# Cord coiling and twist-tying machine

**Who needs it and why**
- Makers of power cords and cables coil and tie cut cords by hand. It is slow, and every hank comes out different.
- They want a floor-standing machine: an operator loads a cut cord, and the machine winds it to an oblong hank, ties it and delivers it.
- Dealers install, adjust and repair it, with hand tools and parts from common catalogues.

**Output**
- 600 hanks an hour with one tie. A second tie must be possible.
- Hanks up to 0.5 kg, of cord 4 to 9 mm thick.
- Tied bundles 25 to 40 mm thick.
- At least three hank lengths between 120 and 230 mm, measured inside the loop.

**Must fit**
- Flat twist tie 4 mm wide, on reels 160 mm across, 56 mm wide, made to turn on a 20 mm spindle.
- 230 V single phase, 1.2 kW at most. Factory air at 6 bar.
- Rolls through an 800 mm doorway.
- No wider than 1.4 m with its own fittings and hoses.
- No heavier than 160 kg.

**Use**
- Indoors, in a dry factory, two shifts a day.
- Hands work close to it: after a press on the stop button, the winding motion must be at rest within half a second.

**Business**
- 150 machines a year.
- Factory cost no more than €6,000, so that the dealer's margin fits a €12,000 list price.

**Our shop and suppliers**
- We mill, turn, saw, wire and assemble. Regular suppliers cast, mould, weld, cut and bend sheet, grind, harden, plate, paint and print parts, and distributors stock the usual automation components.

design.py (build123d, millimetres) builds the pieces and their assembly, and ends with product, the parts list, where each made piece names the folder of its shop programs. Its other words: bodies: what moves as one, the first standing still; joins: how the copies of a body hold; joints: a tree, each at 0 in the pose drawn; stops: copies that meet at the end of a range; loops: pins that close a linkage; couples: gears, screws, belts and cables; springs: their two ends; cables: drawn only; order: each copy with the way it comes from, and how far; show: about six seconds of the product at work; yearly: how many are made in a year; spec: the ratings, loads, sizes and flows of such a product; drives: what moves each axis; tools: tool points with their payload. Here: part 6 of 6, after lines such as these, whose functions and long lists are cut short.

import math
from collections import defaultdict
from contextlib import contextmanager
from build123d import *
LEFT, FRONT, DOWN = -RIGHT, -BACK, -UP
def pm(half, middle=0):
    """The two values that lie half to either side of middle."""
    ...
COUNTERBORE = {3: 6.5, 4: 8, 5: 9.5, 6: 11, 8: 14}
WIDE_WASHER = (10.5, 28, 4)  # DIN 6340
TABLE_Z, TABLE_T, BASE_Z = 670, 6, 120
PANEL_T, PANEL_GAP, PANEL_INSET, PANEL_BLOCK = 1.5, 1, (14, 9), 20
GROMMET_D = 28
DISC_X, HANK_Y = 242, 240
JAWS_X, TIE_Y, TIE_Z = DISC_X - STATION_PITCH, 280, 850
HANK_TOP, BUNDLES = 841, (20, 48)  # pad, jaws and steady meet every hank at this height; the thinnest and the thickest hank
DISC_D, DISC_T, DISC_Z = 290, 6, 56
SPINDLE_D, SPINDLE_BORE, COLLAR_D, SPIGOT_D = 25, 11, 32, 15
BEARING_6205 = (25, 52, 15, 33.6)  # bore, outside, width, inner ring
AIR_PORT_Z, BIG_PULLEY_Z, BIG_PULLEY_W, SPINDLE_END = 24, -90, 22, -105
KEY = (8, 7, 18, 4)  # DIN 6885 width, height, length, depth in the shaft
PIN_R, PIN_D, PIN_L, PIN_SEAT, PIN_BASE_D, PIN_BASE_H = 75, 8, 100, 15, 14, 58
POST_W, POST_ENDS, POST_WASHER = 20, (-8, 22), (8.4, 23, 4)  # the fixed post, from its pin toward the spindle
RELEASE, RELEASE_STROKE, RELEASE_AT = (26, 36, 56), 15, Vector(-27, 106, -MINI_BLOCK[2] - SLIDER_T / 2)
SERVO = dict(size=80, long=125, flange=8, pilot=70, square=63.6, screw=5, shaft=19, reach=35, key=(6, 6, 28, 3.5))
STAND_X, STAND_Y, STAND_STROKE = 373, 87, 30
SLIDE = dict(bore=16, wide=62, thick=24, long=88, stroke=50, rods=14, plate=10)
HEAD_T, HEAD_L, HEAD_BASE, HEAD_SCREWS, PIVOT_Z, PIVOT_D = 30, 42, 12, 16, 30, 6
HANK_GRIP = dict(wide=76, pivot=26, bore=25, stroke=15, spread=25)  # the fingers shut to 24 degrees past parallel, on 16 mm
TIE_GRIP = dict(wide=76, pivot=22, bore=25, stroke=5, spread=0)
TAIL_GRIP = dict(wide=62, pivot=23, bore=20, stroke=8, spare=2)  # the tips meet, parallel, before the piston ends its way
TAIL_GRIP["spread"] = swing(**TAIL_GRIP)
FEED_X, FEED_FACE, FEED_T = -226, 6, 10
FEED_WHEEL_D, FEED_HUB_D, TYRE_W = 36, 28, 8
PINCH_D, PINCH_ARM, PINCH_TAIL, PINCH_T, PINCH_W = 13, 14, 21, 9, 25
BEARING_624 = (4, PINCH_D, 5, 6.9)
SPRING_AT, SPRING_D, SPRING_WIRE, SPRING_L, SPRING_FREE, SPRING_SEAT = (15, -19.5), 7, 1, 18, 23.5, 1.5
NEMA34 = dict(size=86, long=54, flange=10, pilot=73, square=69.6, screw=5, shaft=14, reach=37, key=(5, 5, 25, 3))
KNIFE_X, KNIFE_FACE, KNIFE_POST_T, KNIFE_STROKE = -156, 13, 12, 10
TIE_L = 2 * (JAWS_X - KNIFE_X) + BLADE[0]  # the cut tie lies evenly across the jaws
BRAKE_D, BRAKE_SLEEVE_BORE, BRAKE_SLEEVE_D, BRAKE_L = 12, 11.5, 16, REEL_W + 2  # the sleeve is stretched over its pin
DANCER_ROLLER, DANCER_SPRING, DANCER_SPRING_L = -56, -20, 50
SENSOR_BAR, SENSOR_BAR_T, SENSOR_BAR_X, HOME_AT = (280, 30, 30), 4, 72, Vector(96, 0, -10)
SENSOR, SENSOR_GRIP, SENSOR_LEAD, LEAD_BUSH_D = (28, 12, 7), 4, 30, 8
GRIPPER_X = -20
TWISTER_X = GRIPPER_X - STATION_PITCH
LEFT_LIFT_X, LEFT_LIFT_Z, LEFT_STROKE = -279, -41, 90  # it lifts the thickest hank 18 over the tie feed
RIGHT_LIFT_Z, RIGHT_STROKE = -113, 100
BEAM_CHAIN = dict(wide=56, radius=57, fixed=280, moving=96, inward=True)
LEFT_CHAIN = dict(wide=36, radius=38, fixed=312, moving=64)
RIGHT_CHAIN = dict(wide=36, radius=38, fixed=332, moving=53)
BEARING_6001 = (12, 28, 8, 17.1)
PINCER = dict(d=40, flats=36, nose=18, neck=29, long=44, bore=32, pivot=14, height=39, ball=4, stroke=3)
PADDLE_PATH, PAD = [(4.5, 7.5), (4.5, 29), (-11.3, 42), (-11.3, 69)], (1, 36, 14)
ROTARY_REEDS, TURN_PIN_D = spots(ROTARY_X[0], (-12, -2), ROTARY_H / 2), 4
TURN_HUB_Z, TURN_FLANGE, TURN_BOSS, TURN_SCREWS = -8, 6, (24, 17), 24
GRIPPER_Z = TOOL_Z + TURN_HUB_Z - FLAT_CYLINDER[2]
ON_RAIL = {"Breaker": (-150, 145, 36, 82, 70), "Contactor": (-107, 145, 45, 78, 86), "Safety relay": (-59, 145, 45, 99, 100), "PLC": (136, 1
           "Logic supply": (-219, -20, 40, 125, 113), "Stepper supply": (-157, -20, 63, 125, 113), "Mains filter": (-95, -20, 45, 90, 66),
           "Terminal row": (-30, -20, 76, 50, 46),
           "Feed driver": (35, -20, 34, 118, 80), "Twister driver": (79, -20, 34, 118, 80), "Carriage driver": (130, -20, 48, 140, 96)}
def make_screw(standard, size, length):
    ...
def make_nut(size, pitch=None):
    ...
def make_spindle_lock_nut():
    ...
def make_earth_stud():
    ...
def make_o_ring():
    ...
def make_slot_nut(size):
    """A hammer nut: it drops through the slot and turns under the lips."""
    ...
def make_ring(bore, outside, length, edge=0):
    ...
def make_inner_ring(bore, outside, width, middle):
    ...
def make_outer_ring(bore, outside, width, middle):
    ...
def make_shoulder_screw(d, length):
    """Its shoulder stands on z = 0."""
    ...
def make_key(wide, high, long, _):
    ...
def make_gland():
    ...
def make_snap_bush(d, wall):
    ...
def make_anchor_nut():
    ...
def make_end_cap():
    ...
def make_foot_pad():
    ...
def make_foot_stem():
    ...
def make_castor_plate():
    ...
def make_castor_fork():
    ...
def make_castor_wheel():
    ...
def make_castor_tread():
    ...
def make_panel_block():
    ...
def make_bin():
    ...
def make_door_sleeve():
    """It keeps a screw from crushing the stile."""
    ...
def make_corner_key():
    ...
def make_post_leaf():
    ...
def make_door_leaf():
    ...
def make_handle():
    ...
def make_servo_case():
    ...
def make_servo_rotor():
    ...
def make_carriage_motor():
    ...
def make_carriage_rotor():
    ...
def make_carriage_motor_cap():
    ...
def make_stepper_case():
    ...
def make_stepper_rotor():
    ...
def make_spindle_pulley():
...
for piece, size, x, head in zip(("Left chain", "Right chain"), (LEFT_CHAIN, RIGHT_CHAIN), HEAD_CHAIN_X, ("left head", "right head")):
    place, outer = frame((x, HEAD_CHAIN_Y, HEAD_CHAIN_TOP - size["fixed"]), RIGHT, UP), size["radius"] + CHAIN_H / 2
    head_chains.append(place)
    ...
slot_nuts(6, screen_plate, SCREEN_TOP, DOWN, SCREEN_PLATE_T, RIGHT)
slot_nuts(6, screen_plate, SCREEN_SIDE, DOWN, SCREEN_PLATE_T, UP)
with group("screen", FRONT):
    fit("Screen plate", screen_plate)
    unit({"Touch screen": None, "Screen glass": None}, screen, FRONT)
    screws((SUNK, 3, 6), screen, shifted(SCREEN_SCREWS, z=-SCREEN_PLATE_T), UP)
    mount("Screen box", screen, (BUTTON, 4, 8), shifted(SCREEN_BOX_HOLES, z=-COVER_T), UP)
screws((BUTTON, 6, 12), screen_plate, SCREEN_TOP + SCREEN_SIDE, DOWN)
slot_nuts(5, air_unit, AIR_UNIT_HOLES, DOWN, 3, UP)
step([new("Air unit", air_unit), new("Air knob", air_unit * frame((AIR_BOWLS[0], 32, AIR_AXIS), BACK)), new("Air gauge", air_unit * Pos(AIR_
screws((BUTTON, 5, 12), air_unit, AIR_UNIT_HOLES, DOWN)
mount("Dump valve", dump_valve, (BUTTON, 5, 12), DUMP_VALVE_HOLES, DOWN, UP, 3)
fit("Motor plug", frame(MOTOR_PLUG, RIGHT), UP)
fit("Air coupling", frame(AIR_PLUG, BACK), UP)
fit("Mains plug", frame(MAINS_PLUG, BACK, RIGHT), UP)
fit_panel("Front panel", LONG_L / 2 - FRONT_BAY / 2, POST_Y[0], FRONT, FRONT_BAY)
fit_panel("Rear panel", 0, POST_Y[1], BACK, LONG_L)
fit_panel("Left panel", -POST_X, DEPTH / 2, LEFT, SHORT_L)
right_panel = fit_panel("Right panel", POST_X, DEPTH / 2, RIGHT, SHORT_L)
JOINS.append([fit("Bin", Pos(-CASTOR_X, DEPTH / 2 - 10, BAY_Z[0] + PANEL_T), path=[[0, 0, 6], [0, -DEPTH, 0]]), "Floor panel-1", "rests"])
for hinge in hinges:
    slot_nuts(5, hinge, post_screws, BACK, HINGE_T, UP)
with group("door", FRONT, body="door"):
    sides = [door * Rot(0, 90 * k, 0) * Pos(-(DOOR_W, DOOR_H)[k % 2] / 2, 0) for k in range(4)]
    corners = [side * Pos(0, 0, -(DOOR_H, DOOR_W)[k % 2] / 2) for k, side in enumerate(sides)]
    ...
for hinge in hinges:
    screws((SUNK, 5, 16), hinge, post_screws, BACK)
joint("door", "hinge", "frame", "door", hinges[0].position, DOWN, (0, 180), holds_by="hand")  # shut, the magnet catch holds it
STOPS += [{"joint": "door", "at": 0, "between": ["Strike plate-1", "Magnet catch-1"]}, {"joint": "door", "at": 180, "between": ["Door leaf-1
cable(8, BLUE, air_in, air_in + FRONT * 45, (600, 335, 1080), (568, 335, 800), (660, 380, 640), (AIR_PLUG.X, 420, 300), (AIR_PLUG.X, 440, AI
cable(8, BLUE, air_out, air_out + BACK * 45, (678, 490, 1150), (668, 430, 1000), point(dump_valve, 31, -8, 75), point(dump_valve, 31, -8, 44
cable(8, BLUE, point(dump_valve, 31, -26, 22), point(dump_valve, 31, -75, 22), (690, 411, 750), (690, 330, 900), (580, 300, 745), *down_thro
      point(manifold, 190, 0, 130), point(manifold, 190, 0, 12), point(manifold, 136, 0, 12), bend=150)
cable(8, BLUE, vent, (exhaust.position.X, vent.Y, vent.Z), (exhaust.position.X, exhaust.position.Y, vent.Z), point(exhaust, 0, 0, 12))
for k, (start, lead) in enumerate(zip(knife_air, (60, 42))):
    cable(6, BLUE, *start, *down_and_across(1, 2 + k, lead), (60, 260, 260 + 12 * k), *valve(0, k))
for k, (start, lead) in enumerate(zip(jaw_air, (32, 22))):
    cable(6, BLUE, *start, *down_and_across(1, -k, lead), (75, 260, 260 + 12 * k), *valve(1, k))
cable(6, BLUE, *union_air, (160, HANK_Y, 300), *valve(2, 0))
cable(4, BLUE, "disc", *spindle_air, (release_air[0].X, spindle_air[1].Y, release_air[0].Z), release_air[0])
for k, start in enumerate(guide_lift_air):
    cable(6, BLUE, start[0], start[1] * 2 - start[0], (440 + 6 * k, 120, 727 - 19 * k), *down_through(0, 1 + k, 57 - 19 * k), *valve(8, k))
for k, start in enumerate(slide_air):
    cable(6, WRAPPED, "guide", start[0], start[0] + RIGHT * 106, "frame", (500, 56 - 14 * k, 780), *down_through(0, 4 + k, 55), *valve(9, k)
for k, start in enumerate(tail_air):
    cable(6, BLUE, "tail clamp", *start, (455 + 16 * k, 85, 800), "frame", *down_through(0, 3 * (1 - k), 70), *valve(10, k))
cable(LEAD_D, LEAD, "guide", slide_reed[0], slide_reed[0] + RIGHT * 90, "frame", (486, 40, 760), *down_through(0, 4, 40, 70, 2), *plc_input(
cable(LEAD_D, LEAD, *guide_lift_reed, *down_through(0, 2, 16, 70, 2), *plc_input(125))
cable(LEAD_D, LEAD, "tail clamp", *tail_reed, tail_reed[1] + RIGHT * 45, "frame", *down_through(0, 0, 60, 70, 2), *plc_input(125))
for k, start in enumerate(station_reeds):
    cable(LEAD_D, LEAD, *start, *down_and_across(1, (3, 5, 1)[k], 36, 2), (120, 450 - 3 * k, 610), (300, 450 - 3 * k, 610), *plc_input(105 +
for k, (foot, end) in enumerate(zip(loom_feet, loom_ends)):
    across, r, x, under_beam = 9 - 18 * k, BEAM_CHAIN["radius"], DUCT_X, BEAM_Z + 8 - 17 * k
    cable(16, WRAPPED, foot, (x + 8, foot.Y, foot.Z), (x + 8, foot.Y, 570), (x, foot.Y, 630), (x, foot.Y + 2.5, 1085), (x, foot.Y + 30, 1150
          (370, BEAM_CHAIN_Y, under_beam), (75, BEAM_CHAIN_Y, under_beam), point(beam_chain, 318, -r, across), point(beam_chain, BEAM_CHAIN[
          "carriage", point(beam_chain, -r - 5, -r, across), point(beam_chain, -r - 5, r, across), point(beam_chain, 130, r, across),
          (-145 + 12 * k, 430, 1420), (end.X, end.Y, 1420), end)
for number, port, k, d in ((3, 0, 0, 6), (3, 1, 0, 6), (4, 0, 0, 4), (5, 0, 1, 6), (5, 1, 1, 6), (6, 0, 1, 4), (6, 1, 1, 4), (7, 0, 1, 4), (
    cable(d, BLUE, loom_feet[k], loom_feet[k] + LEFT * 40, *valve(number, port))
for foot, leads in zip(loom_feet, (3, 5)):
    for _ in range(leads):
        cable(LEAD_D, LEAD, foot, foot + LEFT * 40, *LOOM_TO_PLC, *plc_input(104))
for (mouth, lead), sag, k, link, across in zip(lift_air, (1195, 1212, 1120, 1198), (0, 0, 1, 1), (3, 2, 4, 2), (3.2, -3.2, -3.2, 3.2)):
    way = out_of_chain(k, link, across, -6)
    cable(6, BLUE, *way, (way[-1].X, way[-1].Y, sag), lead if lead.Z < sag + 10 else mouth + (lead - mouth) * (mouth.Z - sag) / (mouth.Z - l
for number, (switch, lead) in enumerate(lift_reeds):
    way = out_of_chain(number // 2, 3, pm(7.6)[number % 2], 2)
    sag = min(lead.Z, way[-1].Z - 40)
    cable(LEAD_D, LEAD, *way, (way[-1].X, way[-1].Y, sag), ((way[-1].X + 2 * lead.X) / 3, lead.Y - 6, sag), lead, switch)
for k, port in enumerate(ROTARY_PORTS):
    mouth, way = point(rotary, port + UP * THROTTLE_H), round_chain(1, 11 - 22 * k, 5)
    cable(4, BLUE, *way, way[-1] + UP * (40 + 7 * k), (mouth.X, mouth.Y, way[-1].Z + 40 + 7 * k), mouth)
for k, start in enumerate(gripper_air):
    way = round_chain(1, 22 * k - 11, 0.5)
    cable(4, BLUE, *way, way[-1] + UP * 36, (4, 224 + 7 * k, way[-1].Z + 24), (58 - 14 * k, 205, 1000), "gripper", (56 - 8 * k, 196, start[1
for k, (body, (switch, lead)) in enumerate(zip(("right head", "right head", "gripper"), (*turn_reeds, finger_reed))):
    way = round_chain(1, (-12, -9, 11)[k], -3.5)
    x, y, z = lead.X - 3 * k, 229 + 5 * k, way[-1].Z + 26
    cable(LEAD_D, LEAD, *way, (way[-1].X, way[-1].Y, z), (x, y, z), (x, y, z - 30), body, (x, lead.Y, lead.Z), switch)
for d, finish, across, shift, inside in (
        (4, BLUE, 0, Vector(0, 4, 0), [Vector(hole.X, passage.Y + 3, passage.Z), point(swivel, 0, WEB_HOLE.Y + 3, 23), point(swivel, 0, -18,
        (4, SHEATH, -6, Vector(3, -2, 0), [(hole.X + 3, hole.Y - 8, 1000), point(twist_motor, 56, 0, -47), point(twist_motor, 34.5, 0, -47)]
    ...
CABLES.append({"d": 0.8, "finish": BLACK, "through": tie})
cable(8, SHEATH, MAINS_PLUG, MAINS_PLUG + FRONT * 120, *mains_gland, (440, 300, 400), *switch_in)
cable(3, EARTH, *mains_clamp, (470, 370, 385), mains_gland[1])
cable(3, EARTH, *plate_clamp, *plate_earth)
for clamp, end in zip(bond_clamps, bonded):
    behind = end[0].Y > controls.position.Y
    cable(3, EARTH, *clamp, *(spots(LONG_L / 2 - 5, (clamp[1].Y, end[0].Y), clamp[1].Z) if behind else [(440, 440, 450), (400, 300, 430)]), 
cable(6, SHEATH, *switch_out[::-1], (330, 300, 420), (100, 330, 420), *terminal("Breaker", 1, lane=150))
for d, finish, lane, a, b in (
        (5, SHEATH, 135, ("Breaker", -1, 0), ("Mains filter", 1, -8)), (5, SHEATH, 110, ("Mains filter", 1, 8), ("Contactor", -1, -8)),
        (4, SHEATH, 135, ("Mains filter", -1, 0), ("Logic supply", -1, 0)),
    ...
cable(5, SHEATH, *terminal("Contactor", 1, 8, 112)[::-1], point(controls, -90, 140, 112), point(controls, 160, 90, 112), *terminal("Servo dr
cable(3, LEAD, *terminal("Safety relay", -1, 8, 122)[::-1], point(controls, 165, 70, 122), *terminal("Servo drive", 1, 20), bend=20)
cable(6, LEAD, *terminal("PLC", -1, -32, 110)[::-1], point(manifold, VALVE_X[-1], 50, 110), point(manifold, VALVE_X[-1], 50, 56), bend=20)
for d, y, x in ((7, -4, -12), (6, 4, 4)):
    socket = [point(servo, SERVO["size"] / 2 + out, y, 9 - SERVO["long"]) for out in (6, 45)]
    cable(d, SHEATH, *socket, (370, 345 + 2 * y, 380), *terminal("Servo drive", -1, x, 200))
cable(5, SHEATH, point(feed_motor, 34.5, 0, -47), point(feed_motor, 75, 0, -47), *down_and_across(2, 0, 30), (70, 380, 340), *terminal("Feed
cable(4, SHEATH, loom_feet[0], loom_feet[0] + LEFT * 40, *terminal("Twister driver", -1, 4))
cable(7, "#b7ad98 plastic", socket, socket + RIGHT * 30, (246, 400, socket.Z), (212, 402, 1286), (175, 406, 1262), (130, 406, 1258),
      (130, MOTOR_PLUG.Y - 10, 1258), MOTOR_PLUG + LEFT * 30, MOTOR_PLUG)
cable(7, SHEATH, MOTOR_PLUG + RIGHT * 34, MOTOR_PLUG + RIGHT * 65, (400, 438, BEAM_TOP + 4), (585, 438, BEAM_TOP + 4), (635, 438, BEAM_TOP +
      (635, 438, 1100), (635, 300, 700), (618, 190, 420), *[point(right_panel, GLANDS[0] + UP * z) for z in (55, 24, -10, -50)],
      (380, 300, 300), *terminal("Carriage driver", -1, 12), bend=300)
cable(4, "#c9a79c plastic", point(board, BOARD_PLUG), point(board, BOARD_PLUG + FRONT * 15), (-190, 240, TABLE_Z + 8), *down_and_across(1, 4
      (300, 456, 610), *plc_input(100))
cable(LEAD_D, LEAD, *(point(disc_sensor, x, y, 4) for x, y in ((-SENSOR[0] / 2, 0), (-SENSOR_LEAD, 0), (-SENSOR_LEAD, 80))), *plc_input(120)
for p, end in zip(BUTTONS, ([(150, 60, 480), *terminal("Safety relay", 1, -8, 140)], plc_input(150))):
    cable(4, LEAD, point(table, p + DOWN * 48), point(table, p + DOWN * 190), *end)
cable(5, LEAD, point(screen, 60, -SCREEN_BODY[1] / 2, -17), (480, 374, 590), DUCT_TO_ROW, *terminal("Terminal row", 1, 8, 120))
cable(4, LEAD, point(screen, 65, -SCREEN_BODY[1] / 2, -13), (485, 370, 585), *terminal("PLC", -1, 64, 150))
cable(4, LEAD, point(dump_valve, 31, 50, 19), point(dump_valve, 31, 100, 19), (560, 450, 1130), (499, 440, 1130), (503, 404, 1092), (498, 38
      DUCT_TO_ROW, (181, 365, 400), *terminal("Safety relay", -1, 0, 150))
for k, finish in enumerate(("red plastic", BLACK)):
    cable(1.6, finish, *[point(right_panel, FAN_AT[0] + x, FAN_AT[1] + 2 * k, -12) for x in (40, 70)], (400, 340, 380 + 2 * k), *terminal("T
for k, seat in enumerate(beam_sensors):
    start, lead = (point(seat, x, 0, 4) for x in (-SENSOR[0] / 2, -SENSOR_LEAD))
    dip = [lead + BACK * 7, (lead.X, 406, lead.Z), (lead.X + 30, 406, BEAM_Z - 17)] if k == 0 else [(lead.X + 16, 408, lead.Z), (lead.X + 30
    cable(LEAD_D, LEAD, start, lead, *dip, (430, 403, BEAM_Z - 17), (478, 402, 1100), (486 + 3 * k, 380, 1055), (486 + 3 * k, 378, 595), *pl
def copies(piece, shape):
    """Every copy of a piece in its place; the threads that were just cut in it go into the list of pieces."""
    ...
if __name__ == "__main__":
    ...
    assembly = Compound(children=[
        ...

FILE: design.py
        *copies("Partition grommet", make_snap_bush(GROMMET_D, PANEL_T)),  # Partition grommet
        *copies("Earth terminal", make_ring(5.3, 16, 3)),  # Earth terminal
        *copies("Slot nut M6", make_slot_nut(6)),  # Slot nut M6
        *copies("DIN rail", make_din_rail()),  # DIN rail
        *copies("Servo drive", make_servo_drive()),  # Servo drive
        *copies("Valve manifold", make_valve_manifold()),  # Valve manifold
        *copies("Exhaust silencer", make_exhaust_silencer()),  # Exhaust silencer
        *copies("Earth bar", make_earth_bar()),  # Earth bar
        *copies("Breaker", make_rail_unit(*ON_RAIL["Breaker"][2:])),  # Breaker
        *copies("Contactor", make_rail_unit(*ON_RAIL["Contactor"][2:])),  # Contactor
        *copies("Safety relay", make_rail_unit(*ON_RAIL["Safety relay"][2:])),  # Safety relay
        *copies("PLC", make_rail_unit(*ON_RAIL["PLC"][2:])),  # PLC
        *copies("Logic supply", make_rail_unit(*ON_RAIL["Logic supply"][2:])),  # Logic supply
        *copies("Stepper supply", make_rail_unit(*ON_RAIL["Stepper supply"][2:])),  # Stepper supply
        *copies("Mains filter", make_rail_unit(*ON_RAIL["Mains filter"][2:])),  # Mains filter
        *copies("Terminal row", make_rail_unit(*ON_RAIL["Terminal row"][2:])),  # Terminal row
        *copies("Feed driver", make_rail_unit(*ON_RAIL["Feed driver"][2:])),  # Feed driver
        *copies("Twister driver", make_rail_unit(*ON_RAIL["Twister driver"][2:])),  # Twister driver
        *copies("Carriage driver", make_rail_unit(*ON_RAIL["Carriage driver"][2:])),  # Carriage driver
        *copies("Nut M12", make_nut(12)),  # Nut M12
        *copies("Foot stem", make_foot_stem()),  # Foot stem
        *copies("Foot pad", make_foot_pad()),  # Foot pad
        *copies("Castor plate", make_castor_plate()),  # Castor plate
        *copies("Castor fork", make_castor_fork()),  # Castor fork
        *copies("Castor wheel", make_castor_wheel()),  # Castor wheel
        *copies("Castor tread", make_castor_tread()),  # Castor tread
        *copies("Grommet", make_snap_bush(GROMMET_D, TABLE_T)),  # Grommet
        *copies("Duct bush", make_duct_bush()),  # Duct bush
        *copies("Stop button", make_button_body()),  # Stop button
        *copies("Stop mushroom", make_stop_mushroom()),  # Stop mushroom
        *copies("Ring nut", make_ring_nut()),  # Ring nut
        *copies("Start button", make_button_body()),  # Start button
        *copies("Start cap", make_start_cap()),  # Start cap
        *copies("Bearing 6205 outer", make_outer_ring(*BEARING_6205)),  # Bearing 6205 outer
        *copies("Bearing 6205 inner", make_inner_ring(*BEARING_6205)),  # Bearing 6205 inner
        *copies("Key", make_key(*KEY)),  # Key
        *copies("Servo key", make_key(*SERVO["key"])),  # Servo key
        *copies("Carriage key", make_key(*NEMA34["key"])),  # Carriage key
        *copies("Post washer", make_ring(*POST_WASHER)),  # Post washer
        *copies("Spindle pulley", make_spindle_pulley()),  # Spindle pulley
        *copies("Spindle lock nut", make_spindle_lock_nut()),  # Spindle lock nut
        *copies("Small elbow", make_elbow(4)),  # Small elbow
        *copies("Post rail", make_post_rail()),  # Post rail
        *copies("Post block", make_post_block()),  # Post block
        *copies("Release cylinder", make_release_cylinder()),  # Release cylinder
        *copies("Release piston", make_release_piston()),  # Release piston
        *copies("Winding pin", make_ring(0, PIN_D, PIN_L, 0.5)),  # Winding pin
        *copies("Wide washer", make_ring(*WIDE_WASHER)),  # Wide washer
        *copies("Servo case", make_servo_case()),  # Servo case
        *copies("Servo rotor", make_servo_rotor()),  # Servo rotor
        *copies("Servo pulley", make_servo_pulley()),  # Servo pulley
        *copies("Spindle belt", make_spindle_belt()),  # Spindle belt
        *copies("Union case", make_union_case()),  # Union case
        *copies("Union rotor", make_union_rotor()),  # Union rotor
        *copies("Elbow", make_elbow()),  # Elbow
        *copies("Stepper case", make_stepper_case()),  # Stepper case
        *copies("Stepper rotor", make_stepper_rotor()),  # Stepper rotor
        *copies("Feed tyre", make_ring(FEED_HUB_D + 0.05, FEED_WHEEL_D, TYRE_W)),  # Feed tyre
        *copies("Bearing 624 inner", make_inner_ring(*BEARING_624)),  # Bearing 624 inner
        *copies("Bearing 624 outer", make_outer_ring(*BEARING_624)),  # Bearing 624 outer
        *copies("Pinch axle", make_ring(0, 4, 14, 0.4)),  # Pinch axle
        *copies("Lever screw", make_shoulder_screw(4, PINCH_W)),  # Lever screw
        *copies("Roller screw", make_shoulder_screw(6, 2 * FEED_FACE)),  # Roller screw
        *copies("Magnet", make_magnet()),  # Magnet
        *copies("Knife cylinder", make_knife_cylinder()),  # Knife cylinder
        *copies("Knife piston", make_knife_piston()),  # Knife piston
        *copies("Jaw cylinder", make_jaw_cylinder()),  # Jaw cylinder
        *copies("Jaw piston", make_grip_piston(TIE_GRIP)),  # Jaw piston
        *copies("Pivot pin", make_ring(0, PIVOT_D, HEAD_T, 0.5)),  # Pivot pin
        *copies("Guide lift body", make_guide_lift_body()),  # Guide lift body
        *copies("Guide lift rods", make_guide_lift_rods()),  # Guide lift rods
        *copies("Flow control", make_flow_control()),  # Flow control
        *copies("Slide throttle", make_elbow(needle=True)),  # Slide throttle
        *copies("Clamp regulator", make_clamp_regulator()),  # Clamp regulator
        *copies("Guide slide body", make_guide_slide_body()),  # Guide slide body
        *copies("Guide slide rods", make_guide_slide_rods()),  # Guide slide rods
        *copies("Reed switch", make_reed_switch()),  # Reed switch
        *copies("Grip cylinder", make_flat_cylinder(**TAIL_GRIP)),  # Grip cylinder
        *copies("Grip piston", make_grip_piston(TAIL_GRIP)),  # Grip piston
        *copies("Finger cylinder", make_flat_cylinder(**HANK_GRIP)),  # Finger cylinder
        *copies("Finger piston", make_grip_piston(HANK_GRIP)),  # Finger piston
        *copies("Stop pin", make_ring(0, 6, 20, 0.5)),  # Stop pin
        *copies("Washer M6", make_ring(6.4, 12, 1.6)),  # Washer M6
        *copies("Dancer spring", make_dancer_spring()),  # Dancer spring
        *copies("Brake sleeve", make_ring(BRAKE_SLEEVE_BORE, BRAKE_SLEEVE_D, BRAKE_L)),  # Brake sleeve
        *copies("Spring post", make_shoulder_screw(6, 20)),  # Spring post
        *copies("Tie reel", make_tie_reel()),  # Tie reel
        *copies("Anchor nut", make_anchor_nut()),  # Anchor nut
        *copies("Duct", make_duct()),  # Duct
        *copies("Duct lid", make_duct_lid()),  # Duct lid
        *copies("Bumper", make_bumper()),  # Bumper
        *copies("End cap", make_end_cap()),  # End cap
        *copies("Lead grommet", make_snap_bush(LEAD_BUSH_D, SENSOR_BAR_T)),  # Lead grommet
        *copies("Proximity switch", make_proximity_switch()),  # Proximity switch
        *copies("Slot nut M3", make_slot_nut(3)),  # Slot nut M3
        *copies("Guide rail", make_guide_rail()),  # Guide rail
        *copies("Rail plug", make_ring(0, COUNTERBORE[5], 2.5)),  # Rail plug
        *copies("Guide block", make_guide_block()),  # Guide block
        *copies("Carriage motor", make_carriage_motor()),  # Carriage motor
        *copies("Carriage rotor", make_carriage_rotor()),  # Carriage rotor
        *copies("Carriage motor cap", make_carriage_motor_cap()),  # Carriage motor cap
        *copies("Carriage pulley", make_carriage_pulley()),  # Carriage pulley
        *copies("Idler core", make_idler_core()),  # Idler core
        *copies("Idler pulley", make_idler_pulley()),  # Idler pulley
        *copies("Carriage belt", make_carriage_belt()),  # Carriage belt
        *copies("Nut M8", make_nut(8)),  # Nut M8
        *copies("Left lift body", make_left_lift_body()),  # Left lift body
        *copies("Left lift rods", make_left_lift_rods()),  # Left lift rods
        *copies("Bearing 6001 outer", make_outer_ring(*BEARING_6001)),  # Bearing 6001 outer
        *copies("Bearing 6001 inner", make_inner_ring(*BEARING_6001)),  # Bearing 6001 inner
        *copies("Pincer body", make_pincer_body()),  # Pincer body
        *copies("Pincer piston", make_pincer_piston()),  # Pincer piston
        *copies("Pincer lever", make_pincer_lever()),  # Pincer lever
        *copies("Grip pad", make_grip_pad()),  # Grip pad
        *copies("O ring", make_o_ring()),  # O ring
        *copies("Twister pulley", make_twister_pulley()),  # Twister pulley
        *copies("Stepper pulley", make_stepper_pulley()),  # Stepper pulley
        *copies("Twister belt", make_twister_belt()),  # Twister belt
        *copies("Swivel case", make_swivel_case()),  # Swivel case
        *copies("Swivel rotor", make_swivel_rotor()),  # Swivel rotor
        *copies("Right lift body", make_right_lift_body()),  # Right lift body
        *copies("Right lift rods", make_right_lift_rods()),  # Right lift rods
        *copies("Rotary case", make_rotary_case()),  # Rotary case
        *copies("Rotary shaft", make_rotary_shaft()),  # Rotary shaft
        *copies("Turn throttle", make_turn_throttle()),  # Turn throttle
        *copies("Turn pin", make_ring(0, TURN_PIN_D, TURN_BOSS[0], 0.4)),  # Turn pin
        *copies("Beam chain run", make_chain_run(**BEAM_CHAIN)),  # Beam chain run
        *copies("Beam chain loop", make_chain_loop(**BEAM_CHAIN)),  # Beam chain loop
        *copies("Nut M4", make_nut(4)),  # Nut M4
        *copies("Left chain run", make_chain_run(**LEFT_CHAIN)),  # Left chain run
        *copies("Left chain loop", make_chain_loop(**LEFT_CHAIN)),  # Left chain loop
        *copies("Right chain run", make_chain_run(**RIGHT_CHAIN)),  # Right chain run
        *copies("Right chain loop", make_chain_loop(**RIGHT_CHAIN)),  # Right chain loop
        *copies("Touch screen", make_touch_screen()),  # Touch screen
        *copies("Screen glass", make_screen_glass()),  # Screen glass

        *copies("Air unit", make_air_unit()),  # Air unit
        *copies("Air knob", make_air_knob()),  # Air knob
        *copies("Air gauge", make_air_gauge()),  # Air gauge
        *copies("Dump valve", make_dump_valve()),  # Dump valve
        *copies("Motor plug", make_plug(20, 34)),  # Motor plug
        *copies("Air coupling", make_plug(20, 50)),  # Air coupling
        *copies("Mains plug", make_plug(36, 50, 19)),  # Mains plug
        *copies("Panel block", make_panel_block()),  # Panel block
        *copies("Earth stud", make_earth_stud()),  # Earth stud
        *copies("Toothed washer M4", make_ring(4.3, 8, 0.8)),  # Toothed washer M4
        *copies("Fan", make_fan()),  # Fan
        *copies("Cable gland", make_gland()),  # Cable gland
        *copies("Gland nut", make_nut(16, 1.5)),  # Gland nut
        *copies("Main switch", make_main_switch()),  # Main switch
        *copies("Bin", make_bin()),  # Bin
        *copies("Corner key", make_corner_key()),  # Corner key
        *copies("Door sleeve", make_door_sleeve()),  # Door sleeve
        *copies("Handle", make_handle()),  # Handle
        *copies("Post leaf", make_post_leaf()),  # Post leaf
        *copies("Door leaf", make_door_leaf()),  # Door leaf
        *copies("Cap screw M3x8", make_screw(CAP, 3, 8)),  # Cap screw M3x8
        *copies("Cap screw M3x10", make_screw(CAP, 3, 10)),  # Cap screw M3x10
        *copies("Cap screw M3x12", make_screw(CAP, 3, 12)),  # Cap screw M3x12
        *copies("Cap screw M3x30", make_screw(CAP, 3, 30)),  # Cap screw M3x30
        *copies("Cap screw M4x12", make_screw(CAP, 4, 12)),  # Cap screw M4x12
        *copies("Cap screw M4x16", make_screw(CAP, 4, 16)),  # Cap screw M4x16
        *copies("Cap screw M4x20", make_screw(CAP, 4, 20)),  # Cap screw M4x20
        *copies("Cap screw M4x30", make_screw(CAP, 4, 30)),  # Cap screw M4x30
        *copies("Cap screw M4x35", make_screw(CAP, 4, 35)),  # Cap screw M4x35
        *copies("Cap screw M5x10", make_screw(CAP, 5, 10)),  # Cap screw M5x10
        *copies("Cap screw M5x12", make_screw(CAP, 5, 12)),  # Cap screw M5x12
        *copies("Cap screw M5x16", make_screw(CAP, 5, 16)),  # Cap screw M5x16
        *copies("Cap screw M5x20", make_screw(CAP, 5, 20)),  # Cap screw M5x20
        *copies("Cap screw M5x30", make_screw(CAP, 5, 30)),  # Cap screw M5x30
        *copies("Cap screw M5x45", make_screw(CAP, 5, 45)),  # Cap screw M5x45
        *copies("Cap screw M6x16", make_screw(CAP, 6, 16)),  # Cap screw M6x16
        *copies("Cap screw M6x20", make_screw(CAP, 6, 20)),  # Cap screw M6x20
        *copies("Cap screw M6x35", make_screw(CAP, 6, 35)),  # Cap screw M6x35
        *copies("Cap screw M8x50", make_screw(CAP, 8, 50)),  # Cap screw M8x50
        *copies("Button screw M3x10", make_screw(BUTTON, 3, 10)),  # Button screw M3x10
        *copies("Button screw M3x25", make_screw(BUTTON, 3, 25)),  # Button screw M3x25
        *copies("Button screw M4x6", make_screw(BUTTON, 4, 6)),  # Button screw M4x6
        *copies("Button screw M4x8", make_screw(BUTTON, 4, 8)),  # Button screw M4x8
        *copies("Button screw M4x10", make_screw(BUTTON, 4, 10)),  # Button screw M4x10
        *copies("Button screw M4x16", make_screw(BUTTON, 4, 16)),  # Button screw M4x16
        *copies("Button screw M4x20", make_screw(BUTTON, 4, 20)),  # Button screw M4x20
        *copies("Button screw M5x8", make_screw(BUTTON, 5, 8)),  # Button screw M5x8
        *copies("Button screw M5x10", make_screw(BUTTON, 5, 10)),  # Button screw M5x10
        *copies("Button screw M5x12", make_screw(BUTTON, 5, 12)),  # Button screw M5x12
        *copies("Button screw M5x30", make_screw(BUTTON, 5, 30)),  # Button screw M5x30
        *copies("Button screw M6x12", make_screw(BUTTON, 6, 12)),  # Button screw M6x12
        *copies("Button screw M6x16", make_screw(BUTTON, 6, 16)),  # Button screw M6x16
        *copies("Button screw M6x20", make_screw(BUTTON, 6, 20)),  # Button screw M6x20
        *copies("Button screw M8x16", make_screw(BUTTON, 8, 16)),  # Button screw M8x16
        *copies("Button screw M8x20", make_screw(BUTTON, 8, 20)),  # Button screw M8x20
        *copies("Button screw M10x20", make_screw(BUTTON, 10, 20)),  # Button screw M10x20
        *copies("Countersunk screw M3x6", make_screw(SUNK, 3, 6)),  # Countersunk screw M3x6
        *copies("Countersunk screw M3x10", make_screw(SUNK, 3, 10)),  # Countersunk screw M3x10
        *copies("Countersunk screw M4x12", make_screw(SUNK, 4, 12)),  # Countersunk screw M4x12
        *copies("Countersunk screw M4x16", make_screw(SUNK, 4, 16)),  # Countersunk screw M4x16
        *copies("Countersunk screw M4x20", make_screw(SUNK, 4, 20)),  # Countersunk screw M4x20
        *copies("Countersunk screw M5x16", make_screw(SUNK, 5, 16)),  # Countersunk screw M5x16
        *copies("Countersunk screw M5x20", make_screw(SUNK, 5, 20)),  # Countersunk screw M5x20
        *copies("Countersunk screw M5x30", make_screw(SUNK, 5, 30)),  # Countersunk screw M5x30
        *copies("Countersunk screw M6x16", make_screw(SUNK, 6, 16)),  # Countersunk screw M6x16
        *copies("Countersunk screw M6x35", make_screw(SUNK, 6, 35)),  # Countersunk screw M6x35
        *copies("Set screw M3x6", make_screw(GRUB, 3, 6)),  # Set screw M3x6
        *copies("Set screw M4x6", make_screw(GRUB, 4, 6)),  # Set screw M4x6
        *copies("Set screw M5x12", make_screw(GRUB, 5, 12)),  # Set screw M5x12
        *copies("Hexagon screw M8x25", make_screw(HEX, 8, 25)),  # Hexagon screw M8x25
    ])

product = {
    "name": "Cord coiling and twist-tying machine",
    "yearly": 150,
    "pieces": PIECES, "bodies": BODIES, "joins": JOINS, "joints": JOINTS, "stops": STOPS, "loops": LOOPS, "couples": COUPLES, "drives": DRIVES,
    "springs": [{"copy": "Pinch spring-1", "from": ["frame", spring_seat.position], "to": ["pinch lever", point(spring_seat, 0, 0, SPRING_L)]},
                {"copy": "Dancer spring-1", "from": ["dancer", spring_eye.position], "to": ["frame", point(spring_eye, 0, 0, DANCER_SPRING_L)]}],
    "cables": CABLES,
    "order": open_steps[0],
    "tools": [{"on": "Wide head-1", "at": point(gripper, 0, 0, GRIPPER_Z - HANK_TOP + BUNDLES[1] / 2), "payload_kg": 0.5},
              {"on": "Pincer body-1", "at": point(pincer, 0, 0, PINCER["height"] + PADDLE_PATH[-1][1]), "payload_kg": 0.5}],
    "show": [
        {"move": LIFTS_UP | {"tail": TAIL_GRIP["stroke"]}, "seconds": 0.4},
        {"move": {"disc": 1440, "carriage": DISC_X - GRIPPER_X, "guide lift": STAND_STROKE}, "seconds": 1.4},  # wind
        {"move": {"guide lift": 0, "guide slide": SLIDE["stroke"], "post release": RELEASE_STROKE, "right lift": 0}, "seconds": 0.5},
        {"move": {"fingers": HANK_GRIP["stroke"]}, "seconds": 0.3},  # take the hank
        {"move": {"tail": 0}, "seconds": 0.15},
        {"move": {"right lift": RIGHT_STROKE, "guide slide": 0}, "seconds": 0.4},
        {"move": {"carriage": JAWS_X - GRIPPER_X, "hank turn": -180, "tie feed": round(360 * TIE_L / math.pi / FEED_WHEEL_D), "post release": 0}, "seconds": 0.8},
        {"move": {"knife": KNIFE_STROKE}, "seconds": 0.2},
        {"move": {"right lift": 0, "knife": 0}, "seconds": 0.4},  # press it into the jaws over the cut tie
        {"move": {"jaws": TIE_GRIP["stroke"]}, "seconds": 0.15},
        {"move": {"fingers": 0}, "seconds": 0.3},
        {"move": {"right lift": RIGHT_STROKE, "twister": 90}, "seconds": 0.4},  # the paddles face the flat of the tie
        {"move": {"carriage": JAWS_X - TWISTER_X, "hank turn": 0, "pincer": PINCER["stroke"]}, "seconds": 0.7},
        {"move": {"left lift": 0}, "seconds": 0.4},
        {"move": {"pincer": 0}, "seconds": 0.2},
        {"move": {"twister": 450}, "seconds": 0.25},  # twist
        {"move": {"jaws": 0, "twister": 1170}, "seconds": 0.4},  # with the jaws open the twist runs down to the hank
        {"move": {"left lift": LEFT_STROKE}, "seconds": 0.4},
        {"move": {"carriage": -60}, "seconds": 0.7},
        {"move": {"pincer": PINCER["stroke"]}, "seconds": 0.2},  # drop it through the table
    ],
    "spec": {"grams": 140000,
             "loads": [{"on": f"Winding pin-{k + 1}", "newtons": 120, "way": FRONT * side, "at": point(disc, 0, side * PIN_R, DISC_T + 90)} for k, side in enumerate(pm(1))],
             "volts": 230, "watts": 1200,
             "flows": [{"of": "air", "bar": 6, "bore": 4, "in": point(winder, 0, 0, SPINDLE_END + 14), "out": point(winder, 7 - COLLAR_D / 2, 0, AIR_PORT_Z)}]},
}
